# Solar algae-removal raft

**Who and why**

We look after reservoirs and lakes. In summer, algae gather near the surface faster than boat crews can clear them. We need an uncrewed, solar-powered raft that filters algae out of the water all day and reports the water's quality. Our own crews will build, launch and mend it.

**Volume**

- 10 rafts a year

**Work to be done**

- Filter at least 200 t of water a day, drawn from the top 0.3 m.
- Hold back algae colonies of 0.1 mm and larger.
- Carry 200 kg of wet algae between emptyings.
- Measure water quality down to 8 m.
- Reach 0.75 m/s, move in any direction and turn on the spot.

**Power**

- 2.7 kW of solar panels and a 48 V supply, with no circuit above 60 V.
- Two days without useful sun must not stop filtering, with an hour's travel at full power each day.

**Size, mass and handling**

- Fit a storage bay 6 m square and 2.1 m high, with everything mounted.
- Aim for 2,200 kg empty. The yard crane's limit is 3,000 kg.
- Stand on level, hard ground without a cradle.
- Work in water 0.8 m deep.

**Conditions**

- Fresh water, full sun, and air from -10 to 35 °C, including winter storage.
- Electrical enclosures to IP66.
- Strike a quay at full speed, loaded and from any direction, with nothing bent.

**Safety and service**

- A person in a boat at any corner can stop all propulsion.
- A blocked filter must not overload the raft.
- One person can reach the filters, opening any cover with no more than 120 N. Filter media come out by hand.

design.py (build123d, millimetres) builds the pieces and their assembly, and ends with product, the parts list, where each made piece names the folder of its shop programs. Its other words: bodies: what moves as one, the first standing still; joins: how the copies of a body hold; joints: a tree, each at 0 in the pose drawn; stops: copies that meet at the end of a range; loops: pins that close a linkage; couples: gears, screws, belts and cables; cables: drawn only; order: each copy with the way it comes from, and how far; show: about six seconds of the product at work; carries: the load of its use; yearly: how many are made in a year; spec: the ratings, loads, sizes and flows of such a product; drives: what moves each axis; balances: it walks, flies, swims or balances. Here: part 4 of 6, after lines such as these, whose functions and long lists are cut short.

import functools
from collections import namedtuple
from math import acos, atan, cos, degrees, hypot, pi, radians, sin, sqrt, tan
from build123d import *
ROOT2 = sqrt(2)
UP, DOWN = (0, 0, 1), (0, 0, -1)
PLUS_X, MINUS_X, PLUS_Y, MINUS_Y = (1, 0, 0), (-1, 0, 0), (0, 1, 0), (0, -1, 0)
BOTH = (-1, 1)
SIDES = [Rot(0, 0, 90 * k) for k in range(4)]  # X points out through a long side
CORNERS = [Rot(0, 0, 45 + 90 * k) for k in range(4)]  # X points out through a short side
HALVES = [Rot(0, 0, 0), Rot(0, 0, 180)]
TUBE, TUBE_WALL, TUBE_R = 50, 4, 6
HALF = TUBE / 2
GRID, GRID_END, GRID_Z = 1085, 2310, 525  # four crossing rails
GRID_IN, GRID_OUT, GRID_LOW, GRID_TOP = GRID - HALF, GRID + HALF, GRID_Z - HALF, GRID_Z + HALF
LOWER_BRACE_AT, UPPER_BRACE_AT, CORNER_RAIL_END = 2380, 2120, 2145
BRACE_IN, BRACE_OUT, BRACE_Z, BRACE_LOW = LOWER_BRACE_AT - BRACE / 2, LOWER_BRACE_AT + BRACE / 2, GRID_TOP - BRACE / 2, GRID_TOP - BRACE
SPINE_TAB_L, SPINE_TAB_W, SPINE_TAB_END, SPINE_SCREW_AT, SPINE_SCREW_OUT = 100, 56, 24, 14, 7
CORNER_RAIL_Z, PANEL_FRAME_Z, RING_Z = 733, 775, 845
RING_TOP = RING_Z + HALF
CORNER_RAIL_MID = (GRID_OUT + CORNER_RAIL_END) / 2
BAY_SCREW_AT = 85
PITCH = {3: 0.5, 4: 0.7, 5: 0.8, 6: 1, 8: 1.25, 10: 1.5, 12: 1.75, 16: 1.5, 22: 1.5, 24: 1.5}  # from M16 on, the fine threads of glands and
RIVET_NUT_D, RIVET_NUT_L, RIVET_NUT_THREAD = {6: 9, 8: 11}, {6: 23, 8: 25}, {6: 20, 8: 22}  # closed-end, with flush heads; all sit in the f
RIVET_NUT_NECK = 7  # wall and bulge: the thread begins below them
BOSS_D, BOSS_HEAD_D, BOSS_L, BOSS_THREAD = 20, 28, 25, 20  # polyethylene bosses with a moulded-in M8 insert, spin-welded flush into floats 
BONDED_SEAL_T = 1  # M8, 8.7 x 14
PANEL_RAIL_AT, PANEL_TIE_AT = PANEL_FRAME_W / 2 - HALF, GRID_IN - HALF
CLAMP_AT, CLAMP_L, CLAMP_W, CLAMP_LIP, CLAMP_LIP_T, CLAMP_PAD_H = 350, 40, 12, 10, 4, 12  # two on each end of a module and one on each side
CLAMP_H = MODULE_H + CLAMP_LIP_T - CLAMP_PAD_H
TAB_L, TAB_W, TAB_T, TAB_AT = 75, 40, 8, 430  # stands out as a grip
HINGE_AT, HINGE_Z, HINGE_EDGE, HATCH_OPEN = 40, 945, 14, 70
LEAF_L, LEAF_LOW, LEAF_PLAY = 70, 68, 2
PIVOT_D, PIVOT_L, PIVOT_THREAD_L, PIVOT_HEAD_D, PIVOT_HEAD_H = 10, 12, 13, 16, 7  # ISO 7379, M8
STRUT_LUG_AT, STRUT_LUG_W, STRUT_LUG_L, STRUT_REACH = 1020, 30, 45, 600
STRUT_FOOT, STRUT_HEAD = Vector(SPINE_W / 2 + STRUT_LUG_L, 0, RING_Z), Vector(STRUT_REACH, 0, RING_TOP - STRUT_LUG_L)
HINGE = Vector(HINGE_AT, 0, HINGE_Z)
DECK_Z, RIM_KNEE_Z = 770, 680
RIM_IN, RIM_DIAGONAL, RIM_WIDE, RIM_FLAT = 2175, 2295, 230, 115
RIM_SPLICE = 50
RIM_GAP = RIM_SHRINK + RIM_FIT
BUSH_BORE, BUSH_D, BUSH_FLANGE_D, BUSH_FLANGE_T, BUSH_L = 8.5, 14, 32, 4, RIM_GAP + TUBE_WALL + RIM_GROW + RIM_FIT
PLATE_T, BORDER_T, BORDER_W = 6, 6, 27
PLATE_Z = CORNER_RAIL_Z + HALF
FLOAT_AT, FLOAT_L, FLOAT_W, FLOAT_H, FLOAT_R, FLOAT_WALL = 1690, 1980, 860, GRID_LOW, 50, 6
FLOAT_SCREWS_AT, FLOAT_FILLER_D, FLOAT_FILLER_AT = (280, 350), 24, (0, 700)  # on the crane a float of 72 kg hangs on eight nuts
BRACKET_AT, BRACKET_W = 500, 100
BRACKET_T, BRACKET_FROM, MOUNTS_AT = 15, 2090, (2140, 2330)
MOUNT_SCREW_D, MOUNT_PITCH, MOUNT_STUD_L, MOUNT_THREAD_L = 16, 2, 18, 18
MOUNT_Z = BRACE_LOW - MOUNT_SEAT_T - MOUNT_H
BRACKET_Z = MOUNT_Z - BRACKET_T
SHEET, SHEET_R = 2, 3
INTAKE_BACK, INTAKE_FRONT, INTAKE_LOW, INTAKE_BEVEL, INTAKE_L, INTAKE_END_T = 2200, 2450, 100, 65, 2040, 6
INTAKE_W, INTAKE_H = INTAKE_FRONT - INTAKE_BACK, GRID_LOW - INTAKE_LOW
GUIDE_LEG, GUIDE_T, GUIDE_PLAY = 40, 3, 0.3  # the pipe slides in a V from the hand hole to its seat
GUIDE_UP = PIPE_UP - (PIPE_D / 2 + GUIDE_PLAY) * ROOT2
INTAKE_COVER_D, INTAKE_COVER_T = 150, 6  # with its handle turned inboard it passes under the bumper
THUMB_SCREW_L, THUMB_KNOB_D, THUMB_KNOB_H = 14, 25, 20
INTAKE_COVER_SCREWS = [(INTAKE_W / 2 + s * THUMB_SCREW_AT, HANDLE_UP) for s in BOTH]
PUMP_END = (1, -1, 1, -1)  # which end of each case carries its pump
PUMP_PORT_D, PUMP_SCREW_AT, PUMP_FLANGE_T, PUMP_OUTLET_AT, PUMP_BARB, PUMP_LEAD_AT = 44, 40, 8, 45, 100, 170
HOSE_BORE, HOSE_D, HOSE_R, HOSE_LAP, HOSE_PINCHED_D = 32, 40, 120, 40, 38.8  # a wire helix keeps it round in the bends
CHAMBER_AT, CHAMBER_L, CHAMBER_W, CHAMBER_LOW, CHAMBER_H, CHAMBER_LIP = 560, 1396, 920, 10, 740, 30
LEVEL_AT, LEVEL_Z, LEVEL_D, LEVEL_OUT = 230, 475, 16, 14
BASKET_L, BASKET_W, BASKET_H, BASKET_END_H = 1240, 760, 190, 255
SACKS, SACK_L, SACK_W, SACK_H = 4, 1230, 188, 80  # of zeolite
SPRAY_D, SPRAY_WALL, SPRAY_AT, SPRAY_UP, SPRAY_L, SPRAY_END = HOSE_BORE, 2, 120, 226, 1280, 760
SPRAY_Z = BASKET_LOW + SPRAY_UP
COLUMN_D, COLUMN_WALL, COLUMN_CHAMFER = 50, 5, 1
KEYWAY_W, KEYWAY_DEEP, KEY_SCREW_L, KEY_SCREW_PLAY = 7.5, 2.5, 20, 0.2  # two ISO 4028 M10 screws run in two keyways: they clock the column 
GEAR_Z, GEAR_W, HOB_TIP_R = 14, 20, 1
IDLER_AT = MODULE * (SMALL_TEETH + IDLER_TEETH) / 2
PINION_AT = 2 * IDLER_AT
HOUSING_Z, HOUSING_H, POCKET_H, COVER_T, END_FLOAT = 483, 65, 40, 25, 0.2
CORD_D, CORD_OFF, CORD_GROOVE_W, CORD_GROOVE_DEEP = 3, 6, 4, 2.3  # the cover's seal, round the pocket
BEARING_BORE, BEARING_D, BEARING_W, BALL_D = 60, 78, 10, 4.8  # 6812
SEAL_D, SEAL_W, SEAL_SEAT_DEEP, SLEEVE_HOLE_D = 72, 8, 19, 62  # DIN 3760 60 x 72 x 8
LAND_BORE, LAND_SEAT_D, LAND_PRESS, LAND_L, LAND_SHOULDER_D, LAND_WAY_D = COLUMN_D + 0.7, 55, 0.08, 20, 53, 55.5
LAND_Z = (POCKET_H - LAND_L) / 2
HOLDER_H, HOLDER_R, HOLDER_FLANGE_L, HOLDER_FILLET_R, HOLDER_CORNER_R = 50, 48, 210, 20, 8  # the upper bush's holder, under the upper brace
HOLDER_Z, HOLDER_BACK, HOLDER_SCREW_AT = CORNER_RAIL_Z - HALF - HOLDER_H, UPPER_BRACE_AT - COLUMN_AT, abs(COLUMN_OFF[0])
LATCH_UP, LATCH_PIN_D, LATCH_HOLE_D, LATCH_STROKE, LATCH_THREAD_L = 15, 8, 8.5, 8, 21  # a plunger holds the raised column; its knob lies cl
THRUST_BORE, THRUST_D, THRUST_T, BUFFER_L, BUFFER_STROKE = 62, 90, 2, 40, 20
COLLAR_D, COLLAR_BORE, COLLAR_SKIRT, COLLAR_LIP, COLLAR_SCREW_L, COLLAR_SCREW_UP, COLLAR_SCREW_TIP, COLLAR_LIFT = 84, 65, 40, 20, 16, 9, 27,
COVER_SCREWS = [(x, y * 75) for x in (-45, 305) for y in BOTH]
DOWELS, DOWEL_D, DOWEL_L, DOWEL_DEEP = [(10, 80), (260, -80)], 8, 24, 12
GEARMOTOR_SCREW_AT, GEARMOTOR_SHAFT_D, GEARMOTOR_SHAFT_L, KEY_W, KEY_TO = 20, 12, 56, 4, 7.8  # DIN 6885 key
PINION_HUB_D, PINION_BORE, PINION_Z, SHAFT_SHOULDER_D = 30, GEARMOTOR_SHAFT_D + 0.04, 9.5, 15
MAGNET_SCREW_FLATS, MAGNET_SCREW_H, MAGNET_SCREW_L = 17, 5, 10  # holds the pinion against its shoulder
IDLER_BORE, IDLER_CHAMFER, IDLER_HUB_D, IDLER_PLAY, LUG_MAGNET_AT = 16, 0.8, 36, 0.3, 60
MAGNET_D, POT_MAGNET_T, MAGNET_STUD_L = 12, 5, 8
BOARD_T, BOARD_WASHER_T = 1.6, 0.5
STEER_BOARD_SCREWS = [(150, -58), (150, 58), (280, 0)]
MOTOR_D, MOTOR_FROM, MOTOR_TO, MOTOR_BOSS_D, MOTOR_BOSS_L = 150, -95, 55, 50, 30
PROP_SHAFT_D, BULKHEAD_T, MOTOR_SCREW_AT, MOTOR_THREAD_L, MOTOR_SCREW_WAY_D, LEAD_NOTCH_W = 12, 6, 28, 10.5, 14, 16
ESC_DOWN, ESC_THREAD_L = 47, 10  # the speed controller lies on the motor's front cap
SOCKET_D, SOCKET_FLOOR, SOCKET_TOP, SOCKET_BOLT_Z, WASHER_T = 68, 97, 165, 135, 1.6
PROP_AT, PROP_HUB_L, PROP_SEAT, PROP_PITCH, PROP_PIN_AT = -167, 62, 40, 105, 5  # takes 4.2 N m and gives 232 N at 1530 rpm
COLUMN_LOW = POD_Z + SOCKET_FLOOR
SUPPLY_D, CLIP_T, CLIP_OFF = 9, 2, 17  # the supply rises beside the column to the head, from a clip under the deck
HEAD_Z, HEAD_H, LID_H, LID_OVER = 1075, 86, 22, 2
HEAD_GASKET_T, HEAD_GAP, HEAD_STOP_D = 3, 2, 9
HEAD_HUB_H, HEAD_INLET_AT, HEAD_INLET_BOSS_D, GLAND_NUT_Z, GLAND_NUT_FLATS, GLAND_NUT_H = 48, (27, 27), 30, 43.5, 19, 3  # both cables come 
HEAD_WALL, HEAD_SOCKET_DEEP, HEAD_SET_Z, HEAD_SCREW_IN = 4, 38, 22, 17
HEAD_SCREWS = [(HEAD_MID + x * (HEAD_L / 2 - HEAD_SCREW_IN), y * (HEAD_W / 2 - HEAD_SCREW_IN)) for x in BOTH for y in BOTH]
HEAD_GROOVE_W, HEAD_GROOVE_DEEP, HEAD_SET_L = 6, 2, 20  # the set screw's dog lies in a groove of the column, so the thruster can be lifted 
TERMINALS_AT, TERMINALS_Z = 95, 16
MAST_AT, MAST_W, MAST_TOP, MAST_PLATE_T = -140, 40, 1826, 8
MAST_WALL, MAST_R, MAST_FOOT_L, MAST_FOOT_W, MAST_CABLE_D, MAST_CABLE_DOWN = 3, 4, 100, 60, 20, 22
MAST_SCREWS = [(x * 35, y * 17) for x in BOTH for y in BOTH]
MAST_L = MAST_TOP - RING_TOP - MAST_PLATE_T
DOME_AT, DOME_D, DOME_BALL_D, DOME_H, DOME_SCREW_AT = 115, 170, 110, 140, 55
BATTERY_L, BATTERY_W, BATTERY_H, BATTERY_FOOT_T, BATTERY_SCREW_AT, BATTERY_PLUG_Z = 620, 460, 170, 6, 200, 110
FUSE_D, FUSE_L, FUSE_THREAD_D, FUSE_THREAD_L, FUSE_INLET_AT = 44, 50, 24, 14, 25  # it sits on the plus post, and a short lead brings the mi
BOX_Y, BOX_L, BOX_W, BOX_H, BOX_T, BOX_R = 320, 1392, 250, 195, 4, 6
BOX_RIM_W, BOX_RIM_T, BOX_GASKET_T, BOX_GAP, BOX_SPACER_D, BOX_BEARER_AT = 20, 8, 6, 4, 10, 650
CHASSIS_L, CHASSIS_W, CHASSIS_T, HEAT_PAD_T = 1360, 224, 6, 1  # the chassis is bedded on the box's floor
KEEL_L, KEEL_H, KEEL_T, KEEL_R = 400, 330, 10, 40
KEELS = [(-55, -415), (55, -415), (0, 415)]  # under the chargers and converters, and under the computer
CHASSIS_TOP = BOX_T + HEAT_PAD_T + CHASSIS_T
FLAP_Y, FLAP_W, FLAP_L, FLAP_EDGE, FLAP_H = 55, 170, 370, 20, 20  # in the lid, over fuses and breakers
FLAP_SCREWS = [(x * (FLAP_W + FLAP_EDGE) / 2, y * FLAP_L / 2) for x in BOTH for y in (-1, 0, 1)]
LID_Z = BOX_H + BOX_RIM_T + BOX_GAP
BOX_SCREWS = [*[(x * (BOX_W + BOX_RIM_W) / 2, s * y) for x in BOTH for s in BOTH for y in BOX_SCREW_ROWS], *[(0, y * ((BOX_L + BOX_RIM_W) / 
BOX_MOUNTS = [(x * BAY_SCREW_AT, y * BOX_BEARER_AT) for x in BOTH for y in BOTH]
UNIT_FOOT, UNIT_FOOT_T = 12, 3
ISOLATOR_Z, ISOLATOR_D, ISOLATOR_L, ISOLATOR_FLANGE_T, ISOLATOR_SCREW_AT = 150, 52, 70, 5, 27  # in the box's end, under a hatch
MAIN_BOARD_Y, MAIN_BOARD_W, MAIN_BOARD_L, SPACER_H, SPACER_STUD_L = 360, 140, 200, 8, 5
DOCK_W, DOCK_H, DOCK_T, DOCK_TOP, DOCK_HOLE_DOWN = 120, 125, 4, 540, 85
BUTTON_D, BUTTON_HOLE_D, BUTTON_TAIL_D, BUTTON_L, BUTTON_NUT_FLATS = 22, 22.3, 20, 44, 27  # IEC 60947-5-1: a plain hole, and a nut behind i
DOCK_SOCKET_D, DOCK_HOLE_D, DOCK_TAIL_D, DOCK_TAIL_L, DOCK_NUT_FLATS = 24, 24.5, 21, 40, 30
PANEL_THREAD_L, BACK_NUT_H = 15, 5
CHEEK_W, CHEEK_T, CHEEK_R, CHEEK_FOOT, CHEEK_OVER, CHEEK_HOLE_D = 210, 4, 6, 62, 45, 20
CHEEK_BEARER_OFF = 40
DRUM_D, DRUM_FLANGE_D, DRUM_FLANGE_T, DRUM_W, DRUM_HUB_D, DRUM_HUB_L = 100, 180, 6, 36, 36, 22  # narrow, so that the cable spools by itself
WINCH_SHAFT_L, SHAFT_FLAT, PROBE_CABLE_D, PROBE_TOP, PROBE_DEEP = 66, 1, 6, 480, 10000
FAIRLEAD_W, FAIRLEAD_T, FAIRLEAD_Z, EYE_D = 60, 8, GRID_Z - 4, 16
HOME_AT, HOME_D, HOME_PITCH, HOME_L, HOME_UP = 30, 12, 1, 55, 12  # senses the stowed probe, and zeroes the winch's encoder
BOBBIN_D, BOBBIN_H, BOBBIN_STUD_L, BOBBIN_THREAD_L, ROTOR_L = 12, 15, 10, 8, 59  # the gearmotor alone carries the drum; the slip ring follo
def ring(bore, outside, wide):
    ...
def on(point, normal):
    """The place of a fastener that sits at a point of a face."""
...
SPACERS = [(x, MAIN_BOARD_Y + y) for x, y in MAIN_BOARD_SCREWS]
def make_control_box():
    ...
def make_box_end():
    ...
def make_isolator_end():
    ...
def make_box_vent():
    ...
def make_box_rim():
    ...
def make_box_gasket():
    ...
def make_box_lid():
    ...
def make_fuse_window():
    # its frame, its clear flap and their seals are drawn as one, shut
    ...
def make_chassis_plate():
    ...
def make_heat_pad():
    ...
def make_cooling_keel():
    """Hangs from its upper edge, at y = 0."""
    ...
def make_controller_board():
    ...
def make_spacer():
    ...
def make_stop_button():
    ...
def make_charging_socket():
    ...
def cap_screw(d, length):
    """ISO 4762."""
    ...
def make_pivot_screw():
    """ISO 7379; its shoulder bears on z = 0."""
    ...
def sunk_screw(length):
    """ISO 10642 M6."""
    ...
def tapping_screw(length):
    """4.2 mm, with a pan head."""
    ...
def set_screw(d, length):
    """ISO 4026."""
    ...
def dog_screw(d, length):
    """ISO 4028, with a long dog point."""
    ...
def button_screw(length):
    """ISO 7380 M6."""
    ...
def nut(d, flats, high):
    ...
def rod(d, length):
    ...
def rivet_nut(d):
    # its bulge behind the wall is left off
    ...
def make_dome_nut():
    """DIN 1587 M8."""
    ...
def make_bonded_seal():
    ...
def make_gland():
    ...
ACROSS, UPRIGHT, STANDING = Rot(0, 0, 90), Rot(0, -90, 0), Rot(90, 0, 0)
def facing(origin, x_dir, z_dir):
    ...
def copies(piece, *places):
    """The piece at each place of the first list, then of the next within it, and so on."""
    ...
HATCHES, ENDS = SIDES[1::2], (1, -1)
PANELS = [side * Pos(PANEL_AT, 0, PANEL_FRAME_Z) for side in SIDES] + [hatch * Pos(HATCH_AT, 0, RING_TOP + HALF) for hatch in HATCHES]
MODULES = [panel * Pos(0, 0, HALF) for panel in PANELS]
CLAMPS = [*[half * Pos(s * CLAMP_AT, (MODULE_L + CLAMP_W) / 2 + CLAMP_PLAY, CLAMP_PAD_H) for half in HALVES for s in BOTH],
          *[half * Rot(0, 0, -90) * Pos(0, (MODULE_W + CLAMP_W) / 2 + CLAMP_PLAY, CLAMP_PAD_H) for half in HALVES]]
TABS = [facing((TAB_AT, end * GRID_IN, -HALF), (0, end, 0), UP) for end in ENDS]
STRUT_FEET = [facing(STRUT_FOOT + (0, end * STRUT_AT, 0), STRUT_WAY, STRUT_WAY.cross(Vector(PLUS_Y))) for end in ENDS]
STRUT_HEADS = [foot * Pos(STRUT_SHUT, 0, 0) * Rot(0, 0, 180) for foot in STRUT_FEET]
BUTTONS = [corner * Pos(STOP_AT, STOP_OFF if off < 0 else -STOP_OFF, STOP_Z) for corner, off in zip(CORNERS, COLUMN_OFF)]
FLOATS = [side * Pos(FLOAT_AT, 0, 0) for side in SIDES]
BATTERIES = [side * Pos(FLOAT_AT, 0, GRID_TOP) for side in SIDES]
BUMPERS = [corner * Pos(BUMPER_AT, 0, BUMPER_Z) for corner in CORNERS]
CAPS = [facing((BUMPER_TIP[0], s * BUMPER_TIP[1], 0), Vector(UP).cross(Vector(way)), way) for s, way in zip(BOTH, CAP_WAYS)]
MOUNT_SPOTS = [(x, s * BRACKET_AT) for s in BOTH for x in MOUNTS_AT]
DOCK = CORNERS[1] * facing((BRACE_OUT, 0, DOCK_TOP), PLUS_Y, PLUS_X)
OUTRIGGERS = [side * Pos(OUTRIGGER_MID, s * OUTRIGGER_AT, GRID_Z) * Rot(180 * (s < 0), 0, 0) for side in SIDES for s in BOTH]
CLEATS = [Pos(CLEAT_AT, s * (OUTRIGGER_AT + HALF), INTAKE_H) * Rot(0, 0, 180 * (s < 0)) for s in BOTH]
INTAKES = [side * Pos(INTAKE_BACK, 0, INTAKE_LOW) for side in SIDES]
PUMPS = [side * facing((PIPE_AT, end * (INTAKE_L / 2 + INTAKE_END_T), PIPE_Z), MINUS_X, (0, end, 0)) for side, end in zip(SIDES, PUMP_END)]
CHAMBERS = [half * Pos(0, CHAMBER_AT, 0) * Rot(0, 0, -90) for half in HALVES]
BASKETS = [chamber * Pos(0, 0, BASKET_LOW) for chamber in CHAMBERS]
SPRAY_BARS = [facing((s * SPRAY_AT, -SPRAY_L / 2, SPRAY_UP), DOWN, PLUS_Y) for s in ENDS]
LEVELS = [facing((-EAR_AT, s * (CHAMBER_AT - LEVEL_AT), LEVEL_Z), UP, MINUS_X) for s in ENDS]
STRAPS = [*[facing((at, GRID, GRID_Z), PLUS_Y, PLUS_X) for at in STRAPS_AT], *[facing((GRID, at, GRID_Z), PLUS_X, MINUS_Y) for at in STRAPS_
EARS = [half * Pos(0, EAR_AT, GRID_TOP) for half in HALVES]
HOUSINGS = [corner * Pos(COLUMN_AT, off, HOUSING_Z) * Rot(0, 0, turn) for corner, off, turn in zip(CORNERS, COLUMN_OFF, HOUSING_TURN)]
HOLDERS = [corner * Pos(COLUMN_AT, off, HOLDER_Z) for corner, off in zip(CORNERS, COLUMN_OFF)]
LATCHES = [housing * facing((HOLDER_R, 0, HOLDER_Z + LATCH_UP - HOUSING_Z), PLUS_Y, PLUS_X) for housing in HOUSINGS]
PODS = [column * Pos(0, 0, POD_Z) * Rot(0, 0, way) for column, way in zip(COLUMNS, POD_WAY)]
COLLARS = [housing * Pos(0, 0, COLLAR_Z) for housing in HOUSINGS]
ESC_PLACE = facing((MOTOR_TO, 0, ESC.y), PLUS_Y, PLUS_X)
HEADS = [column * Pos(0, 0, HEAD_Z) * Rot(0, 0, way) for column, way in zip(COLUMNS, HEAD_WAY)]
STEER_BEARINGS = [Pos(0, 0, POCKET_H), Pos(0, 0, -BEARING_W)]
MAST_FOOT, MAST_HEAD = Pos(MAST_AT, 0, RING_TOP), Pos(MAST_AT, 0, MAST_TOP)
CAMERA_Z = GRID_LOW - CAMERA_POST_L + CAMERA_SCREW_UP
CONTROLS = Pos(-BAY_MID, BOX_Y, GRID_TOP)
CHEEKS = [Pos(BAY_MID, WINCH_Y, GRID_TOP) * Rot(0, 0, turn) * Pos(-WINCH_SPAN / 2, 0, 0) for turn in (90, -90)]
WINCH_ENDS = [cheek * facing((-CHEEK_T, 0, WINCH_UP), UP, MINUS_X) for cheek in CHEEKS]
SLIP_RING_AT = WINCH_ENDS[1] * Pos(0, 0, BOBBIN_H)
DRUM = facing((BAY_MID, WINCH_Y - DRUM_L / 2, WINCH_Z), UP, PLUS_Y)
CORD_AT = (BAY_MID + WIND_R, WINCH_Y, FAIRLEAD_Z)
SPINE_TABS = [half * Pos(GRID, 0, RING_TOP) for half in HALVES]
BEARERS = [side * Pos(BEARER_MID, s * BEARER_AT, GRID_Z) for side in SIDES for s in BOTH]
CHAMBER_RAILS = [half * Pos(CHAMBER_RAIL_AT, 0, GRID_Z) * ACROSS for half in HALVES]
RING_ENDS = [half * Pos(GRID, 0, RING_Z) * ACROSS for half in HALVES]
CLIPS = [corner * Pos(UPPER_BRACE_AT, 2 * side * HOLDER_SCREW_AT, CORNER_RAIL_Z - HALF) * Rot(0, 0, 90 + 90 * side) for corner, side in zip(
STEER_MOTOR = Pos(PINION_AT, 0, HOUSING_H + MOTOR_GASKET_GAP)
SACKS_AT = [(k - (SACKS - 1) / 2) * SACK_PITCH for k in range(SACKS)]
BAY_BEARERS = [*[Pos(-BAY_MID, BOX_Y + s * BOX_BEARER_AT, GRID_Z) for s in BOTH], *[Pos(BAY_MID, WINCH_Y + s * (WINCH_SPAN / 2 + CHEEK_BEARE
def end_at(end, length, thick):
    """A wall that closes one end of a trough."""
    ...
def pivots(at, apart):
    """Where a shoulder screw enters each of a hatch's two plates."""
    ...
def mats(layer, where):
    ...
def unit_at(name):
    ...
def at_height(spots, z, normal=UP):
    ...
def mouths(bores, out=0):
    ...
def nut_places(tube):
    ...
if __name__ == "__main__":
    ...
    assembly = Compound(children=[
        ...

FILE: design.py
        *copies(make_corner_rail(), SIDES, [Pos(CORNER_RAIL_MID, s * GRID, CORNER_RAIL_Z) * Rot(180 * (s < 0), 0, 0) for s in BOTH]),  # Corner rail
        *copies(make_upper_brace(), CORNERS, [Pos(UPPER_BRACE_AT, 0, CORNER_RAIL_Z) * ACROSS]),  # Upper brace
        *copies(make_stop_bracket(), BUTTONS),  # Stop bracket
        *copies(make_panel_rail(), PANELS, HALVES, [Pos(PANEL_RAIL_AT, 0, 0) * ACROSS]),  # Panel rail
        *copies(make_panel_tie(), PANELS, SIDES[1::2], [Pos(PANEL_TIE_AT, 0, 0) * ACROSS]),  # Panel tie
        *copies(make_clamp_pad(), MODULES, CLAMPS, [Pos(0, 0, -CLAMP_PAD_H / 2)]),  # Clamp pad
        *copies(make_ring_end(), RING_ENDS),  # Ring end
        *copies(make_ring_side(), SIDES[1::2], [Pos(GRID, 0, RING_Z) * ACROSS]),  # Ring side
        Pos(0, 0, RING_Z) * make_spine(),  # Spine-1
        *copies(rivet_nut(8), BEARERS, nut_places(BEARER)),  # Battery nut
        *copies(rivet_nut(8), CHAMBER_RAILS, nut_places(CHAMBER_RAIL)),  # Chamber nut
        *copies(rivet_nut(8), BAY_BEARERS, nut_places(BAY_BEARER)),  # Bay nut
        *copies(rivet_nut(8), RING_ENDS, nut_places(RING_END)),  # Ring nut
        *copies(rivet_nut(8), [Pos(0, 0, RING_Z)], nut_places(SPINE)),  # Mast nut
        *copies(rivet_nut(6), CORNERS, at_height(PLATE_SCREWS, PLATE_Z)),  # Border nut
        *copies(rivet_nut(8), [clip * on((0, 0, 0), DOWN) for clip in CLIPS]),  # Clip nut
        *copies(make_spine_tab(), SPINE_TABS),  # Spine tab
        *copies(cap_screw(8, 25), SPINE_TABS, [Pos(SPINE_SCREW_OUT, s * SPINE_SCREW_AT, TAB_T) for s in BOTH]),  # Spine screw
        *copies(make_hatch_tab(), PANELS[4:], TABS),  # Hatch tab
        *copies(cap_screw(8, 25), PANELS[4:], TABS, [Pos(HALF, 0, TAB_T)]),  # Hatch screw
        *copies(make_hinge_bracket(), HATCHES[:1], [Pos(0, 0, HINGE_Z) * end_at(-end, 2 * (GRID_IN + TAB_T + LEAF_PLAY), TAB_T) for end in ENDS]),  # Hinge bracket
        *copies(make_hinge_leaf(), HATCHES, [Pos(HINGE) * end_at(end, 2 * GRID_IN, TAB_T) for end in ENDS]),  # Hinge leaf
        *copies(make_strut_lug(), HATCHES, [Pos(at) * end_at(end, 2 * STRUT_LUG_AT, TAB_T) * Rot(0, 0, turn) for at, turn in ((STRUT_FOOT, 0), (STRUT_HEAD, -90)) for end in ENDS]),  # Strut lug
        *copies(make_pivot_screw(), HATCHES, [*pivots(STRUT_FOOT, STRUT_LUG_AT), *pivots(STRUT_HEAD, STRUT_LUG_AT), *pivots(HINGE, GRID_IN)]),  # Pivot screw
        *copies(make_strut_rod(), HATCHES, STRUT_FEET),  # Strut rod
        *copies(make_strut_cylinder(), HATCHES, STRUT_HEADS),  # Strut cylinder
        *copies(make_module_frame(), MODULES),  # Module frame
        *copies(make_module_laminate(), MODULES),  # Module laminate
        *copies(make_module_cells(), MODULES),  # Module cells
        *copies(make_module_ribbons(), MODULES),  # Module ribbons
        *copies(make_module_clamp(), MODULES, CLAMPS),  # Module clamp
        *copies(button_screw(35), MODULES, CLAMPS, [Pos(0, 0, CLAMP_H)]),  # Module screw
        *copies(make_float(), FLOATS),  # Float
        *copies(make_float_foam(), FLOATS),  # Float foam
        *copies(make_float_plug(), FLOATS, [Pos(*FLOAT_FILLER_AT, FLOAT_H)]),  # Float plug
        *copies(make_weld_boss(), FLOATS, mouths(FLOAT_BORES)),  # Float nut
        *copies(cap_screw(8, 20), FLOATS, at_height(FLOAT_SCREWS, FLOAT_H + TUBE_WALL)),  # Float screw
        *copies(make_rim(), CORNERS),  # Rim
        *copies(make_rim_splice(), SIDES, [Pos(RIM_IN + RIM_GAP, RIM_SPLICE / 2, GRID_TOP) * Rot(90, 0, 0)]),  # Rim splice
        *copies(make_weld_boss(), CORNERS, mouths(RIM_BORES)),  # Rim nut
        *copies(make_rim_bush(), CORNERS, mouths(RIM_BORES, BUSH_L)),  # Rim bush
        *copies(cap_screw(8, 60), CORNERS, mouths(RIM_BORES, BUSH_L + BUSH_FLANGE_T)),  # Rim screw
        *copies(make_corner_plate(), CORNERS, [Pos(0, 0, PLATE_Z)]),  # Corner plate
        *copies(make_corner_border(), CORNERS, [Pos(0, 0, PLATE_Z + PLATE_T)]),  # Corner border
        *copies(sunk_screw(30), CORNERS, at_height(PLATE_SCREWS, DECK_Z)),  # Border screw
        *copies(make_bumper(), BUMPERS),  # Bumper
        *copies(make_bumper_cap(), BUMPERS, CAPS),  # Bumper cap
        *copies(make_bumper_bracket(), CORNERS, [Pos(BRACKET_FROM, s * BRACKET_AT, BRACKET_Z) for s in BOTH]),  # Bumper bracket
        *copies(make_bumper_mount(), CORNERS, at_height(MOUNT_SPOTS, MOUNT_Z)),  # Bumper mount
        *copies(cap_screw(MOUNT_SCREW_D, 30), CORNERS, at_height(MOUNT_SPOTS, BRACKET_Z, DOWN)),  # Bumper bolt
        *copies(make_intake_front(), INTAKES, [facing((INTAKE_W - 2 * SHEET, 0, 0), PLUS_Y, PLUS_X)]),  # Intake front
        *copies(make_intake_top(), INTAKES),  # Intake top
        *copies(make_lap_rivet(), INTAKES, mouths(LAP_BORES)),  # Lap rivet
        *copies(make_intake_back(), INTAKES),  # Intake back
        *copies(make_intake_end(), [case * end_at(-end, INTAKE_L, INTAKE_END_T) for case, end in zip(INTAKES, PUMP_END)]),  # Intake end
        *copies(make_pump_plate(), [case * end_at(end, INTAKE_L, INTAKE_END_T) for case, end in zip(INTAKES, PUMP_END)]),  # Pump plate
        *copies(make_intake_cover(), [case * end_at(-end, INTAKE_L + 2 * INTAKE_END_T, INTAKE_COVER_T) for case, end in zip(INTAKES, PUMP_END)]),  # Intake cover
        *copies(make_thumb_screw(), [case * on((x, -end * (INTAKE_L / 2 + INTAKE_END_T + INTAKE_COVER_T), z), (0, -end, 0)) for case, end in zip(INTAKES, PUMP_END) for x, z in INTAKE_COVER_SCREWS]),  # Intake cover screw
        *copies(make_filter_pipe(), PUMPS, [Pos(0, 0, -INTAKE_L - 2 * INTAKE_END_T)]),  # Filter pipe
        *copies(make_pipe_guide(), INTAKES, [Pos(INTAKE_W / 2, 0, GUIDE_UP - GUIDE_T * ROOT2) * ACROSS * Rot(45, 0, 0)]),  # Pipe guide
        *copies(make_intake_cleat(), INTAKES, CLEATS),  # Intake cleat
        *copies(rivet_nut(8), OUTRIGGERS, nut_places(OUTRIGGER)),  # Intake nut
        *copies(cap_screw(8, 25), INTAKES, CLEATS, mouths(CLEAT_BORES)),  # Intake screw
        *copies(make_pump(), PUMPS),  # Pump
        *copies(make_impeller(), PUMPS),  # Impeller
        *copies(cap_screw(6, 16), PUMPS, at_height(PUMP_SCREWS, PUMP_FLANGE_T)),  # Pump screw
        *copies(make_long_hose(), HALVES),  # Long hose
        *copies(make_short_hose(), HALVES),  # Short hose
        *copies(make_hose_strap(), HALVES, STRAPS),  # Hose strap
        *copies(make_hose_clip(), PUMPS, [facing((PUMP_BARB - HOSE_LAP + 14, 0, PUMP_OUTLET_AT), UP, PLUS_X)]),  # Pump clip
        *copies(make_hose_clip(), HALVES, [facing((SPRAY_END - HOSE_LAP + 14, CHAMBER_AT + s * SPRAY_AT, SPRAY_Z), UP, PLUS_X) for s in BOTH]),  # Spray clip
        *copies(make_chamber(), CHAMBERS, [Pos(0, 0, CHAMBER_LOW)]),  # Chamber
        *copies(make_chamber_end(), CHAMBERS, [Pos(0, 0, CHAMBER_LOW) * end_at(s, CHAMBER_L, SHEET) for s in BOTH]),  # Chamber end
        *copies(make_chamber_ear(), CHAMBERS, EARS),  # Chamber ear
        *copies(cap_screw(8, 25), CHAMBERS, EARS, mouths(EAR_BORES)),  # Chamber screw
        *copies(make_mesh_liner(), CHAMBERS, [Pos(0, 0, CHAMBER_LOW + SHEET) * ACROSS]),  # Mesh liner
        *copies(make_fine_floor_mat(), CHAMBERS, mats(0, "floor")),  # Fine floor mat
        *copies(make_fine_side_mat(), CHAMBERS, mats(0, "side")),  # Fine side mat
        *copies(make_fine_end_mat(), CHAMBERS, mats(0, "end")),  # Fine end mat
        *copies(make_coarse_floor_mat(), CHAMBERS, mats(1, "floor")),  # Coarse floor mat
        *copies(make_coarse_side_mat(), CHAMBERS, mats(1, "side")),  # Coarse side mat
        *copies(make_coarse_end_mat(), CHAMBERS, mats(1, "end")),  # Coarse end mat
        *copies(make_level_switch(), LEVELS),  # Level switch
        *copies(nut(LEVEL_D, GLAND_NUT_FLATS, GLAND_NUT_H), LEVELS),  # Level nut
        *copies(make_basket(), BASKETS),  # Basket
        *copies(make_basket_end(), BASKETS, [end_at(s, BASKET_L, SHEET) for s in BOTH]),  # Basket end
        *copies(make_spray_bar(), BASKETS, SPRAY_BARS),  # Spray bar
        *copies(make_spray_plug(), BASKETS, SPRAY_BARS),  # Spray plug
        *copies(make_spray_nipple(), BASKETS, SPRAY_BARS, [Pos(0, 0, SPRAY_L)]),  # Spray nipple
        *copies(make_spray_coupler(), BASKETS, SPRAY_BARS, [Pos(0, 0, SPRAY_L)]),  # Spray coupler
        *copies(make_zeolite(), BASKETS, [Pos(x, 0, SHEET) for x in SACKS_AT]),  # Zeolite
        *copies(make_catch_mat(), BASKETS, [Pos(x, 0, SHEET + SACK_H) for x in SACKS_AT]),  # Catch mat
        *copies(make_steering_housing(), HOUSINGS),  # Steering housing
        *copies(make_cover_seal(), HOUSINGS, [Pos(0, 0, CORD_GROOVE_DEEP / 2)]),  # Cover seal

        *copies(make_steering_cover(), HOUSINGS),  # Steering cover
        *copies(rod(DOWEL_D, DOWEL_L), HOUSINGS, at_height(DOWELS, DOWEL_DEEP - DOWEL_L)),  # Dowel
        *copies(make_cable_clip(), CLIPS),  # Cable clip
        *copies(cap_screw(8, 20), CLIPS, [on((0, 0, -CLIP_T), DOWN)]),  # Clip screw
        *copies(cap_screw(8, 40), HOUSINGS, at_height(COVER_SCREWS, -COVER_T, DOWN)),  # Cover screw
        *copies(cap_screw(10, 20), CORNERS, [on((BRACE_IN + TUBE_WALL, y, BRACE_Z + z), PLUS_X) for y, z in HOUSING_SCREWS]),  # Housing screw
        *copies(make_bearing_outer(), HOUSINGS, STEER_BEARINGS),  # Bearing outer ring
        *copies(make_bearing_inner(), HOUSINGS, STEER_BEARINGS),  # Bearing inner ring
        *copies(make_steering_seal(), HOUSINGS, [on((0, 0, POCKET_H + SEAL_SEAT_DEEP - SEAL_W), UP), on((0, 0, SEAL_W - SEAL_SEAT_DEEP), DOWN)]),  # Steering seal
        *copies(make_steering_sleeve(), HOUSINGS),  # Steering sleeve
        *copies(make_column_holder(), HOLDERS),  # Column holder
        *copies(cap_screw(10, 25), HOLDERS, mouths(HOLDER_SCREW_BORES, TUBE_WALL)),  # Holder screw
        *copies(make_column_bush(), HOUSINGS, [Pos(0, 0, z) for z in (LAND_Z, HOLDER_Z + HOLDER_H - LAND_L - HOUSING_Z)]),  # Column bush
        *copies(make_latch_body(), LATCHES),  # Latch body
        *copies(make_latch_pin(), LATCHES),  # Latch pin
        *copies(ring(THRUST_BORE, THRUST_D, THRUST_T), HOUSINGS, [Pos(0, 0, HOUSING_H)]),  # Thrust washer
        *copies(ring(BEARING_BORE, COLLAR_D, BUFFER_L), HOUSINGS, [Pos(0, 0, HOUSING_H + THRUST_T)]),  # Drop buffer
        *copies(make_depth_collar(), COLLARS),  # Depth collar
        *copies(dog_screw(10, KEY_SCREW_L), COLLARS, mouths(KEY_SCREW_BORES, COLUMN_D / 2 - KEYWAY_DEEP + KEY_SCREW_PLAY + KEY_SCREW_L - COLLAR_D / 2)),  # Key screw
        *copies(dog_screw(10, COLLAR_SCREW_L), COLLARS, mouths([COLLAR_SCREW_BORE], COLLAR_SCREW_TIP + COLLAR_SCREW_L - COLLAR_D / 2)),  # Collar screw
        *copies(make_idler(), HOUSINGS, [Pos(IDLER_AT, 0, GEAR_Z)]),  # Idler
        *copies(make_idler_pin(), HOUSINGS, [Pos(IDLER_AT, 0, POCKET_H)]),  # Idler pin
        *copies(make_limit_magnet(), HOUSINGS, [Pos(IDLER_AT + LUG_MAGNET_AT, 0, GEAR_Z)]),  # Limit magnet
        *copies(make_pinion(), HOUSINGS, [Pos(PINION_AT, 0, GEAR_Z)]),  # Pinion
        *copies(make_encoder_magnet(), HOUSINGS, [Pos(PINION_AT, 0, PINION_Z)]),  # Encoder magnet
        *copies(make_gearmotor_gasket(), HOUSINGS, [Pos(PINION_AT, 0, HOUSING_H)]),  # Gearmotor gasket
        *copies(make_gearmotor(), HOUSINGS, [STEER_MOTOR]),  # Steering gearmotor
        *copies(make_steering_shaft(), HOUSINGS, [STEER_MOTOR]),  # Steering shaft
        *copies(cap_screw(5, 35), HOUSINGS, [Pos(PINION_AT, 0, 0)], at_height(GEARMOTOR_SCREWS, POCKET_H, DOWN)),  # Gearmotor screw
        *copies(ring(3.2, 7, BOARD_WASHER_T), HOUSINGS, at_height(STEER_BOARD_SCREWS, 0)),  # Board washer
        *copies(make_steering_board(), HOUSINGS, [Pos(0, 0, BOARD_WASHER_T)]),  # Steering board
        *copies(cap_screw(3, 8), HOUSINGS, at_height(STEER_BOARD_SCREWS, BOARD_WASHER_T + BOARD_T)),  # Steering board screw
        *copies(make_gland(), HOUSINGS, mouths(HOUSING_GLAND_BORES)),  # Steering gland
        *copies(make_column(), HOUSINGS, [Pos(0, 0, COLUMN_LOW - HOUSING_Z)]),  # Column
        *copies(make_pod(), PODS),  # Pod
        *copies(make_nose(), PODS),  # Nose
        *copies(tapping_screw(13), PODS, NOSE_SCREWS),  # Nose screw
        *copies(ring(8.4, 16, WASHER_T), PODS, [on((0, s * SOCKET_FLAT, SOCKET_BOLT_Z), (0, s, 0)) for s in BOTH]),  # Socket washer
        *copies(cap_screw(8, 80), PODS, [on((0, SOCKET_FLAT + WASHER_T, SOCKET_BOLT_Z), PLUS_Y)]),  # Socket bolt
        *copies(make_dome_nut(), PODS, [on((0, -SOCKET_FLAT - WASHER_T, SOCKET_BOLT_Z), MINUS_Y)]),  # Socket nut
        *copies(make_motor(), PODS),  # Thruster motor
        *copies(make_armature(), PODS),  # Armature
        *copies(make_speed_controller(), PODS, [ESC_PLACE]),  # Speed controller
        *copies(cap_screw(4, 10), PODS, [ESC_PLACE * Pos(x, 0, UNIT_FOOT_T) for x in unit_feet(ESC)]),  # Speed controller screw
        *copies(ring(6.4, 12, WASHER_T), PODS, [on((MOTOR_FROM - BULKHEAD_T, y, z), MINUS_X) for y, z in MOTOR_SCREWS]),  # Motor washer
        *copies(cap_screw(6, 16), PODS, [on((MOTOR_FROM - BULKHEAD_T - WASHER_T, y, z), MINUS_X) for y, z in MOTOR_SCREWS]),  # Motor screw
        *copies(rod(4, 40), PODS, [on((PROP_AT - PROP_PIN_AT, -20, 0), PLUS_Y)]),  # Drive pin
        *copies(make_propeller(), PODS, [Pos(PROP_AT, 0, 0)]),  # Propeller
        *copies(ring(10.5, 20, 2), PODS, [on((PROP_NUT_AT, 0, 0), MINUS_X)]),  # Propeller washer
        *copies(nut(10, 16, 11.4), PODS, [on((PROP_NUT_AT - 2, 0, 0), MINUS_X)]),  # Propeller nut
        *copies(make_head(), HEADS),  # Head
        *copies(make_gland(), HEADS, at_height(HEAD_GLANDS, HEAD_HUB_H)),  # Head gland
        *copies(nut(16, GLAND_NUT_FLATS, GLAND_NUT_H), HEADS, [Pos(x, y, GLAND_NUT_Z - GLAND_NUT_H) for x, y in HEAD_GLANDS]),  # Gland nut
        *copies(dog_screw(8, HEAD_SET_L), HEADS, [on((HEAD_GROOVE_DEEP - COLUMN_D / 2 - HEAD_SET_L, 0, HEAD_SET_Z), MINUS_X)]),  # Head set screw
        *copies(nut(8, HEAD_NUT_FLATS, HEAD_NUT_H), HEADS, [facing((HEAD_NUT_AT, 0, HEAD_SET_Z), UP, PLUS_X)]),  # Head nut
        *copies(make_terminal_block(), HEADS, [Pos(TERMINALS_AT, 0, TERMINALS_Z)]),  # Terminal block
        *copies(tapping_screw(13), HEADS, [Pos(TERMINALS_AT + x, 0, TERMINALS_Z + UNIT_FOOT_T) for x in unit_feet(TERMINALS)]),  # Terminal screw
        *copies(make_head_gasket(), HEADS, [Pos(0, 0, HEAD_H)]),  # Head gasket
        *copies(make_head_lid(), HEADS, [Pos(0, 0, HEAD_H + HEAD_GAP)]),  # Head lid
        *copies(tapping_screw(19), HEADS, at_height(HEAD_SCREWS, HEAD_SCREW_SEAT, DOWN)),  # Head screw
        MAST_FOOT * make_mast_foot(),  # Mast foot-1
        MAST_HEAD * Pos(0, 0, -MAST_L / 2) * UPRIGHT * make_mast(),  # Mast-1
        MAST_HEAD * make_mast_top(),  # Mast top-1
        *copies(make_grommet(), [*[on((MAST_AT, 0, z), DOWN) for z in (RING_Z - HALF, RING_TOP)], MAST_HEAD * on((MAST_W / 2, 0, -MAST_CABLE_DOWN), PLUS_X)]),  # Mast grommet
        *copies(cap_screw(8, 25), [MAST_FOOT], at_height(MAST_SCREWS, MAST_PLATE_T)),  # Mast screw
        MAST_HEAD * Pos(DOME_AT, 0, 0) * make_dome_camera(),  # Dome camera-1
        *copies(sunk_screw(16), [MAST_HEAD * Pos(DOME_AT, 0, 0)], at_height(DOME_SCREWS, MAST_PLATE_T)),  # Dome screw
        MAST_HEAD * Pos(ANTENNA_BORE.at) * make_antenna(),  # Antenna-1
        facing((GRID_IN, 0, CAMERA_Z), DOWN, MINUS_X) * make_underwater_camera(),  # Underwater camera-1
        on((GRID_IN + TUBE_WALL, 0, CAMERA_Z), PLUS_X) * cap_screw(8, 20),  # Camera screw-1
        *copies(make_winch_cheek(), CHEEKS),  # Winch cheek
        *copies(cap_screw(8, 25), CHEEKS, [Pos(-CHEEK_BEARER_OFF, s * BAY_SCREW_AT, CHEEK_T) for s in BOTH]),  # Cheek screw
        WINCH_ENDS[0] * Rot(0, 0, 180) * make_gearmotor(),  # Winch gearmotor-1
        WINCH_ENDS[0] * make_winch_shaft(),  # Winch shaft-1
        SLIP_RING_AT * make_slip_ring(),  # Slip ring-1
        SLIP_RING_AT * make_slip_ring_rotor(),  # Slip ring rotor-1
        *copies(cap_screw(5, 12), WINCH_ENDS[:1], at_height(GEARMOTOR_SCREWS, -CHEEK_T, DOWN)),  # Winch screw
        *copies(make_slip_ring_mount(), WINCH_ENDS[1:], at_height(GEARMOTOR_SCREWS, 0)),  # Slip ring mount
        *copies(cap_screw(5, 10), WINCH_ENDS[1:], at_height(GEARMOTOR_SCREWS, -CHEEK_T, DOWN)),  # Slip ring screw
        DRUM * make_winch_drum(),  # Winch drum-1
        *copies(set_screw(6, 12), [DRUM], mouths(DRUM_SET_BORES, GEARMOTOR_SHAFT_D / 2 - SHAFT_FLAT + 12 - DRUM_HUB_D / 2)),  # Drum screw
        Pos(*CORD_AT) * make_fairlead(),  # Fairlead-1
        Pos(*CORD_AT) * Pos(0, 0, FAIRLEAD_T) * make_fairlead_eye(),  # Fairlead eye-1
        Pos(*CORD_AT) * Pos(HOME_BORE.at) * make_home_sensor(),  # Home sensor-1
        Pos(*CORD_AT[:2], PROBE_TOP) * make_probe(),  # Probe-1
        *copies(make_battery(), BATTERIES),  # Battery
        *copies(cap_screw(8, 25), BATTERIES, at_height(BATTERY_SCREWS, BATTERY_FOOT_T)),  # Battery screw
        *copies(make_battery_fuse(), BATTERIES, mouths([BATTERY_OUTLET])),  # Battery fuse
        CONTROLS * make_control_box(),  # Control box-1
        CONTROLS * end_at(1, BOX_L, BOX_T) * make_box_end(),  # Box end-1
        CONTROLS * end_at(-1, BOX_L, BOX_T) * make_isolator_end(),  # Isolator end-1
        CONTROLS * Pos(0, 0, BOX_H) * make_box_rim(),  # Box rim-1
        CONTROLS * Pos(0, 0, BOX_H + BOX_RIM_T) * make_box_gasket(),  # Box gasket-1
        *copies(ring(6.4, BOX_SPACER_D, BOX_GAP), [CONTROLS], at_height(BOX_SCREWS, BOX_H + BOX_RIM_T)),  # Lid spacer
        CONTROLS * Pos(0, 0, LID_Z) * make_box_lid(),  # Box lid-1
        CONTROLS * Pos(0, FLAP_Y, LID_Z + BOX_T) * make_fuse_window(),  # Fuse window-1
        *copies(cap_screw(5, 12), [CONTROLS * Pos(0, FLAP_Y, 0)], at_height(FLAP_SCREWS, LID_Z, DOWN)),  # Window screw
        *copies(cap_screw(6, 16), [CONTROLS], at_height(BOX_SCREWS, LID_Z + BOX_T)),  # Lid screw
        *copies(make_gland(), [CONTROLS], mouths(BOX_GLAND_BORES)),  # Box gland
        CONTROLS * mouths([BOX_VENT_BORE])[0] * make_box_vent(),  # Box vent-1
        *copies(make_cooling_keel(), [CONTROLS], [facing((x - KEEL_T / 2, y, 0), PLUS_Y, PLUS_X) for x, y in KEELS]),  # Cooling keel
        CONTROLS * Pos(0, 0, BOX_T) * make_heat_pad(),  # Heat pad-1
        CONTROLS * Pos(0, 0, CHASSIS_TOP - CHASSIS_T) * make_chassis_plate(),  # Chassis plate-1
        *copies(make_bonded_seal(), [CONTROLS], at_height(BOX_MOUNTS, CHASSIS_TOP)),  # Mount seal
        *copies(cap_screw(8, 30), [CONTROLS], at_height(BOX_MOUNTS, CHASSIS_TOP + BONDED_SEAL_T)),  # Chassis screw
        *copies(make_charger(), [unit_at("Charger-1"), unit_at("Charger-2")]),  # Charger
        unit_at("Distributor-1") * make_distributor(),  # Distributor-1
        CONTROLS * end_at(-1, BOX_L, BOX_T) * Pos(0, ISOLATOR_Z, BOX_T) * make_isolator(),  # Isolator-1
        *copies(cap_screw(4, 10), [CONTROLS * end_at(-1, BOX_L, BOX_T)], mouths(ISOLATOR_BORES, ISOLATOR_FLANGE_T)),  # Isolator screw
        unit_at("Contactor-1") * make_contactor(),  # Contactor-1
        unit_at("Precharge-1") * make_precharge(),  # Precharge-1
        unit_at("Drive converter-1") * make_drive_converter(),  # Drive converter-1
        unit_at("Logic converter-1") * make_logic_converter(),  # Logic converter-1
        unit_at("Breakers-1") * make_breakers(),  # Breakers-1
        unit_at("Computer-1") * make_computer(),  # Computer-1
        unit_at("Modem-1") * make_modem(),  # Modem-1
        *copies(cap_screw(4, 8), [CONTROLS], at_height(UNIT_SCREWS, CHASSIS_TOP + UNIT_FOOT_T)),  # Unit screw
        *copies(make_spacer(), [CONTROLS], at_height(SPACERS, CHASSIS_TOP)),  # Spacer
        CONTROLS * Pos(0, MAIN_BOARD_Y, CHASSIS_TOP + SPACER_H) * make_controller_board(),  # Controller board-1
        *copies(cap_screw(3, 6), [CONTROLS], at_height(SPACERS, CHASSIS_TOP + SPACER_H + BOARD_T)),  # Controller board screw
        *copies(make_stop_button(), BUTTONS, [Pos(STOP_BORE.at)]),  # Stop button
        *copies(nut(BUTTON_D, BUTTON_NUT_FLATS, BACK_NUT_H), BUTTONS, [Pos(0, 0, -BACK_NUT_H)]),  # Stop nut
        DOCK * Pos(DOCK_BORE.at) * make_charging_socket(),  # Charging socket-1
        DOCK * Pos(0, -DOCK_HOLE_DOWN, -BACK_NUT_H) * nut(DOCK_SOCKET_D, DOCK_NUT_FLATS, BACK_NUT_H),  # Dock nut-1
    ])


# ---------------------------------------------------------------- pieces

STAINLESS, SHEET_ALUMINIUM, ALUMINIUM = "stainless steel 304", "aluminium 5052-H32", "aluminium 6061-T6"


def made(material, finish, *names):
    return {name: {"folder": name.lower().replace(" ", "_"), "material": material, "finish": finish} for name in names}


def standard(size, *names, finish="stainless steel"):
    return {name: {"bought": size, "material": "stainless steel 316", "finish": finish} for name in names}


def bought(name, finish, grams, material=None, **more):
    return {"bought": name, "finish": finish, "grams": grams, **({"material": material} if material else {}), **more}


def thread(d, start, end, male=False, pitch=0):
    return {"male": male, "d": d, "pitch": pitch or PITCH[d], "from": list(start), "to": list(end)}


def dog_point(d, length):
    return bought(f"dog-point set screw ISO 4028 M{d} x {length}", "stainless steel", round(d * d * length / 200), "stainless steel 316", threads=[thread(d, (0, 0, 0), (0, 0, d / 2 - length), True)])


def back_nut(d):
    return bought(f"panel back nut M{d} x {PITCH[d]}", "nickel", 10, "brass C360", threads=tapped(d, [(0, 0)], BACK_NUT_H))


def tapped(d, spots, deep):
    return [thread(d, (x, y, 0), (x, y, deep)) for x, y in spots]


SOLAR_MODULE = "solar module 450 W, 2094 x 1038 x 35, with junction box and bypass diodes"
PUMP = "submersible brushless motor 24 V 60 W, close-coupled to a centrifugal stage, 40 L/min at 3 m, IP68"
STEERING_MOTOR = "DC motor 24 V 20 W with self-locking worm gear, 12 rpm, 7 Nm, IP67"
WINCH_MOTOR = "DC motor 24 V 25 W with self-locking worm gear and Hall encoder, 20 rpm, 5 Nm, IP67"
THRUSTER_MOTOR = "submersible brushless motor 48 V 800 W, 1530 rpm, 4.2 Nm, in a stainless can with its own mechanical shaft seal and a potted lead, IP68"
SLIP_RING = "slip ring, 6 ways, 2 A, in a flanged ball bearing housing, IP67"
BALL_BEARING = "ball bearing 6812-2RS, stainless, 60 x 78 x 10"

RIVET_NUTS = {d: bought(f"closed-end rivet nut M{d}, flush head, grip 3 to 5.5", "stainless steel", grams, "stainless steel 316",
                        threads=[thread(d, (0, 0, -RIVET_NUT_NECK), (0, 0, -RIVET_NUT_THREAD[d]))]) for d, grams in ((6, 6), (8, 9))}
WELD_BOSS = bought("countersunk spin-weld boss 20 x 25, blind, with a moulded-in stainless insert M8", "black plastic", 16, "HDPE", threads=tapped(8, [(0, 0)], -BOSS_THREAD))
LATCH = "index plunger M16 x 1.5, pin 8, stroke 8, with its own spring, and a rest position that holds it out, stainless"
GAS_SPRING = "locking gas spring with its own brake, 850 N, stainless, 22/10, 200 stroke, 632 long, with eyes"
COUPLING = "cam-and-groove coupling DN32, aluminium: weld-on nipple, and coupler with a tail for 32 mm hose"
HOSE = "smooth rubber water hose 32 x 40 with an embedded steel-wire helix, least bend radius 100"
HOSE_CLIP = bought("open ear hose clip 38-41", "stainless steel", 7, "stainless steel 316", flexible=True)

PIECES = {
    **made(STAINLESS, "black paint", "Main rail", "Cross rail", "Arm", "Bearer", "Outrigger", "Lower brace", "Bumper hanger", "Hanger post", "Mount seat", "Chamber rail", "Bay bearer", "Camera post", "Lifting lug",
           "Dock plate", "Rim post", "Inner post", "Centre post", "Corner rail", "Upper brace", "Panel rail", "Panel tie", "Ring end", "Ring side", "Spine", "Hatch tab",
           "Spine tab", "Hinge bracket", "Hinge leaf", "Strut lug", "Clamp pad", "Stop bracket", "Fairlead", "Mast foot", "Mast", "Mast top"),
    **made(STAINLESS, "polished stainless steel", "Bumper", "Bumper cap", "Bumper bracket", "Intake front", "Intake top", "Intake back", "Intake end", "Intake cover", "Pump plate",
           "Filter pipe", "Pipe guide"),
    **made(STAINLESS, "stainless steel", "Chamber", "Chamber end", "Chamber ear", "Steering sleeve",
           "Depth collar", "Idler pin", "Rim bush", "Winch cheek", "Intake cleat"),
    **made(STAINLESS, "white paint", "Column"),
    **made("HDPE", "#303032 plastic", "Rim", "Rim splice"),
    **made("HDPE", "#141416 plastic", "Float"),
    **made(SHEET_ALUMINIUM, "#a09a9c paint", "Corner plate"),
    **made(SHEET_ALUMINIUM, "black paint", "Corner border"),
    **made(SHEET_ALUMINIUM, "light grey paint", "Control box", "Box end", "Isolator end", "Box rim", "Box lid", "Basket", "Basket end"),  # one person lifts a basket out
    **made(ALUMINIUM, "light grey paint", "Spray bar"),
    **made(SHEET_ALUMINIUM, "aluminium", "Chassis plate"),
    **made("aluminium 1050-H14", "light grey paint", "Cooling keel"),
    **made(ALUMINIUM, "black anodised aluminium", "Steering housing", "Steering cover", "Column holder"),
    **made(ALUMINIUM, "aluminium", "Pinion", "Winch drum"),
    **made("acetal (POM)", "white plastic", "Idler"),
    **made("acetal (POM)", "black plastic", "Column bush"),
    **made("PA12", "white paint", "Pod", "Nose", "Head", "Head lid"),
    **made("PA12", "black paint", "Propeller"),
    **made("rubber EPDM", "black rubber", "Gearmotor gasket"),
    **made("foam", "black foam", "Head gasket", "Box gasket"),  # closed-cell EPDM sponge
    **made("foam", "white foam", "Fine floor mat", "Fine side mat", "Fine end mat"),  # open-cell polyethylene with pores of 0.05 mm, under a colony's size
    **made("foam", "blue foam", "Coarse floor mat", "Coarse side mat", "Coarse end mat", "Catch mat"),  # pores of 0.5 mm
    **made("FR4", "green", "Steering board", "Controller board"),
    # screws without a lock nut go in with medium thread locker, which also seals them
    **standard("ISO4762 M3x6", "Controller board screw"),
    **standard("ISO4762 M3x8", "Steering board screw"),
    **standard("ISO4762 M4x8", "Unit screw"),
    **standard("ISO4762 M4x10", "Isolator screw", "Speed controller screw"),
    **standard("ISO4762 M5x10", "Slip ring screw"),
    **standard("ISO4762 M5x12", "Winch screw", "Window screw"),
    **standard("ISO4762 M5x35", "Gearmotor screw"),
    **standard("ISO4762 M6x16", "Pump screw", "Lid screw", "Motor screw"),
    **standard("ISO4762 M8x20", "Clip screw", "Float screw", "Camera screw"),
    **standard("ISO4762 M8x25", "Chamber screw", "Battery screw", "Cheek screw", "Intake screw"),
    **standard("ISO4762 M8x25", "Hatch screw", "Spine screw", "Mast screw", finish="black paint"),
    **standard("ISO4762 M8x30", "Chassis screw"),
    **standard("ISO4762 M8x40", "Cover screw"),
    **standard("ISO4762 M8x60", "Rim screw"),
    **standard("RIVET 4x4", "Lap rivet"),
    **standard("ISO4762 M8x80", "Socket bolt"),
    **standard("ISO4762 M10x20", "Housing screw"),
    **standard("ISO4762 M10x25", "Holder screw"),
    **standard("ISO4762 M16x30", "Bumper bolt"),
    **standard("ISO10642 M6x16", "Dome screw", finish="black paint"),
    **standard("ISO10642 M6x30", "Border screw", finish="black paint"),
    **standard("ISO7380 M6x35", "Module screw", finish="black paint"),
    **standard("ISO4026 M6x12", "Drum screw"),
    **standard("TAPPING 4.2x13", "Terminal screw", "Nose screw"),
    **standard("TAPPING 4.2x19", "Head screw"),
    **standard("ISO4032 M8", "Head nut"),
    **standard("DIN1587 M8", "Socket nut"),
    **standard("ISO7040 M10", "Propeller nut"),
    **standard("ISO7089 M6", "Motor washer"),
    **standard("ISO7089 M8", "Socket washer"),
    **standard("ISO7089 M10", "Propeller washer"),
    **standard("ISO2338 4x40", "Drive pin"),
    **standard("ISO2338 8x24", "Dowel"),
    "Limit magnet": bought("pot magnet 12 x 5 with M4 stud", "chrome", 5, threads=[thread(4, (0, 0, 0), (0, 0, MAGNET_STUD_L), True)]),
    "Encoder magnet": bought("encoder magnet, diametral, in a hexagon carrier screw M5 x 10", "stainless steel", 10, "stainless steel 303", threads=[thread(5, (0, 0, 0), (0, 0, MAGNET_SCREW_L), True)]),
    "Key screw": dog_point(10, KEY_SCREW_L),
    "Collar screw": dog_point(10, COLLAR_SCREW_L),
    "Head set screw": dog_point(8, HEAD_SET_L),
    "Intake cover screw": bought("spring-loaded captive thumb screw M6 x 14", "stainless steel", 45, "stainless steel 316", threads=[thread(6, (0, 0, 0), (0, 0, -THUMB_SCREW_L), True)]),
    "Latch body": bought(LATCH, "stainless steel", 55, "stainless steel 303", threads=[thread(16, (0, 0, 0), (0, 0, -LATCH_THREAD_L), True)]),
    "Latch pin": bought(LATCH, "black plastic", 35, "stainless steel 303"),
    "Thrust washer": bought("PTFE-lined thrust washer 62 x 90 x 2", "bronze", 55, "phosphor bronze"),
    "Drop buffer": bought("cellular polyurethane buffer ring 60 x 84 x 40, takes 45 J in 20 mm", "yellow rubber", 65, "TPU"),
    "Pivot screw": bought("shoulder screw ISO 7379 10 x 12, M8", "black paint", 21, "stainless steel 316", threads=[thread(8, (0, 0, 0), (0, 0, -PIVOT_THREAD_L), True)]),
    "Strut cylinder": bought(GAS_SPRING, "stainless steel", 380, "stainless steel 316"),
    "Strut rod": bought(GAS_SPRING, "stainless steel", 260, "stainless steel 316"),
    "Board washer": {"bought": "NYLON M3"},
    **dict.fromkeys(("Gland nut", "Level nut"), bought("gland lock nut M16 x 1.5", "nickel", 3, "brass C360", threads=tapped(16, [(0, 0)], GLAND_NUT_H))),
    **dict.fromkeys(("Steering gland", "Head gland", "Box gland"), {"bought": "GLAND M16", "finish": "black plastic"}),
    "Stop nut": back_nut(BUTTON_D),
    "Dock nut": back_nut(DOCK_SOCKET_D),
    **dict.fromkeys(("Float nut", "Rim nut"), WELD_BOSS),
    **dict.fromkeys(("Intake nut", "Battery nut", "Chamber nut", "Bay nut", "Ring nut", "Mast nut", "Clip nut"), RIVET_NUTS[8]),
    "Border nut": RIVET_NUTS[6],
    "Mount seal": bought("bonded seal washer M8, 8.7 x 14 x 1, stainless ring with NBR lip", "stainless steel", 1, "stainless steel 316"),
    "Lid spacer": bought("spacer ring 6.4 x 10 x 4", "stainless steel", 1.5, "stainless steel 316"),
    "Cover seal": bought("round sealing cord 3 mm, spliced to a ring", "black rubber", 9, "rubber NBR"),
    "Cable clip": bought("rubber-lined P-clip, 9 mm", "stainless steel", 8, "stainless steel 316"),
    "Box vent": bought("membrane pressure vent M16, IP67", "black plastic", 4, threads=[thread(16, (0, 0, 0), (0, 0, -8), True)]),
    "Float foam": bought("two-part polyurethane resin that rises to a rigid, closed-cell fill of 48 kg/m3", "yellow plastic", 38000, "resin"),
    "Module frame": bought(SOLAR_MODULE, "black paint", 3500, "aluminium 6063-T6"),
    "Module laminate": bought(SOLAR_MODULE, "white paint", 19500, "glass"),
    "Module cells": bought(SOLAR_MODULE, "#1f419c paint", 900, "glass"),
    "Module ribbons": bought(SOLAR_MODULE, "#b8c4e6 paint", 100, "copper"),
    "Module clamp": bought("end clamp for 35 mm solar modules, with a slotted hole", "black anodised aluminium", 45, "aluminium 6063-T6"),
    "Float plug": bought("spin-weld plug 24 mm", "black plastic", 8, "HDPE"),
    "Pump": bought(PUMP, "black plastic", 1700, "PP-GF30"),
    "Impeller": bought(PUMP, "white plastic", 400, "PP-GF30"),
    "Long hose": bought(HOSE, "black rubber", 1900, "rubber EPDM", tube=HOSE_D),
    "Short hose": bought(HOSE, "black rubber", 1700, "rubber EPDM", tube=HOSE_D),
    "Pump clip": HOSE_CLIP,
    "Spray clip": HOSE_CLIP,
    "Hose strap": bought("cable tie 12 x 1, weatherproof", "black plastic", 4, "PA6", flexible=True),
    "Spray nipple": bought(COUPLING, "aluminium", 90, ALUMINIUM),
    "Spray coupler": bought(COUPLING, "aluminium", 210, ALUMINIUM),
    "Spray plug": bought("expanding rubber pipe plug 28 mm", "black rubber", 20, "rubber EPDM"),
    "Level switch": bought("right-angle float switch M16, reed, 24 V 0.5 A, IP68", "black plastic", 40, "PP", threads=[thread(LEVEL_D, (0, 0, -SHEET), (0, 0, LEVEL_OUT), True)]),
    "Mesh liner": bought("filter liner of woven stainless wire cloth, 0.2 mm mesh", "stainless steel", 3500, "stainless steel 316"),
    "Zeolite": bought("zeolite gravel 8-16 mm, 15 kg in a net", "#b9c2ae plastic", 15000, "stone"),
    "Fairlead eye": bought("screw-in cable eyelet M16", "white plastic", 2, "acetal (POM)", threads=[thread(EYE_D, (0, 0, 0), (0, 0, -FAIRLEAD_T), True)]),
    "Bearing outer ring": bought(BALL_BEARING, "stainless steel", 65, "stainless steel 420"),
    "Bearing inner ring": bought(BALL_BEARING, "stainless steel", 40, "stainless steel 420"),
    "Steering seal": bought("radial lip seal DIN 3760 60 x 72 x 8", "black rubber", 18, "rubber NBR"),
    "Mast grommet": bought("sealing cable grommet 20 x 13", "black rubber", 3, "rubber EPDM"),
    "Steering gearmotor": bought(STEERING_MOTOR, "black paint", 650, threads=tapped(5, GEARMOTOR_SCREWS, 12)),
    "Steering shaft": bought(STEERING_MOTOR, "stainless steel", 80, "stainless steel 303", threads=[thread(5, (0, 0, -GEARMOTOR_SHAFT_L), (0, 0, MAGNET_SCREW_L + 3 - GEARMOTOR_SHAFT_L))]),
    "Thruster motor": bought(THRUSTER_MOTOR, "stainless steel", 6000, "stainless steel 316", threads=[
        *[thread(6, (MOTOR_FROM, y, z), (MOTOR_FROM + MOTOR_THREAD_L, y, z)) for y, z in MOTOR_SCREWS], *[thread(4, (MOTOR_TO, y, ESC.y), (MOTOR_TO - ESC_THREAD_L, y, ESC.y)) for y in unit_feet(ESC)]]),
    "Armature": bought(THRUSTER_MOTOR, "stainless steel", 3800, "stainless steel 316", threads=[thread(10, (PROP_NUT_AT + 3, 0, 0), (SHAFT_END, 0, 0), True)]),
    "Speed controller": bought("submersible reversing three-phase speed controller 48 V 30 A, CAN, with current sensing, potted in a metal case, with sealed plugs, IP68", "black anodised aluminium", 160),
    "Terminal block": bought("terminal block, four poles, 58 V 32 A", "grey plastic", 45),
    "Dome camera": bought("dome camera 12 V 6 W, Ethernet, IP67", "black plastic", 1100, threads=tapped(6, DOME_SCREWS, -12)),
    "Antenna": bought("GNSS and LTE antenna, M16 stud, IP67", "black plastic", 80, threads=[thread(16, (0, 0, 0), (0, 0, -10), True)]),
    "Underwater camera": bought("underwater camera 12 V 4 W, Ethernet, IP68", "black plastic", 600, threads=tapped(8, [(0, 0)], 20)),
    "Winch gearmotor": bought(WINCH_MOTOR, "black paint", 700, threads=tapped(5, GEARMOTOR_SCREWS, 12)),
    "Winch shaft": bought(WINCH_MOTOR, "stainless steel", 70, "stainless steel 303"),
    "Slip ring": bought(SLIP_RING, "black paint", 280, threads=tapped(5, GEARMOTOR_SCREWS, 12)),
    "Slip ring rotor": bought(SLIP_RING, "stainless steel", 60, "stainless steel 303"),
    "Slip ring mount": bought("rubber bobbin mount 12 x 15, M5 stud and M5 socket", "black rubber", 7,
                              threads=[thread(5, (0, 0, 0), (0, 0, BOBBIN_THREAD_L)), thread(5, (0, 0, BOBBIN_H), (0, 0, BOBBIN_H + BOBBIN_STUD_L), True)]),
    "Home sensor": bought("reed sensor M12, 24 V 0.5 A, IP68", "stainless steel", 30, threads=[thread(HOME_D, (0, 0, 0), (0, 0, HOME_UP - HOME_L), True, HOME_PITCH)]),
    "Probe": bought("water-quality probe 12 V 1 W, RS-485: depth, temperature, pH, oxygen, turbidity, chlorophyll; with a ring magnet on its neck, IP68", "blue plastic", 2000),
    "Battery": bought("LiFePO4 battery 51.2 V 132 Ah with protection board and thermistor, IP67", "dark grey paint", 58000,
                      threads=[thread(FUSE_THREAD_D, BATTERY_OUTLET.at, Vector(BATTERY_OUTLET.at) + (BATTERY_OUTLET.depth, 0, 0))]),
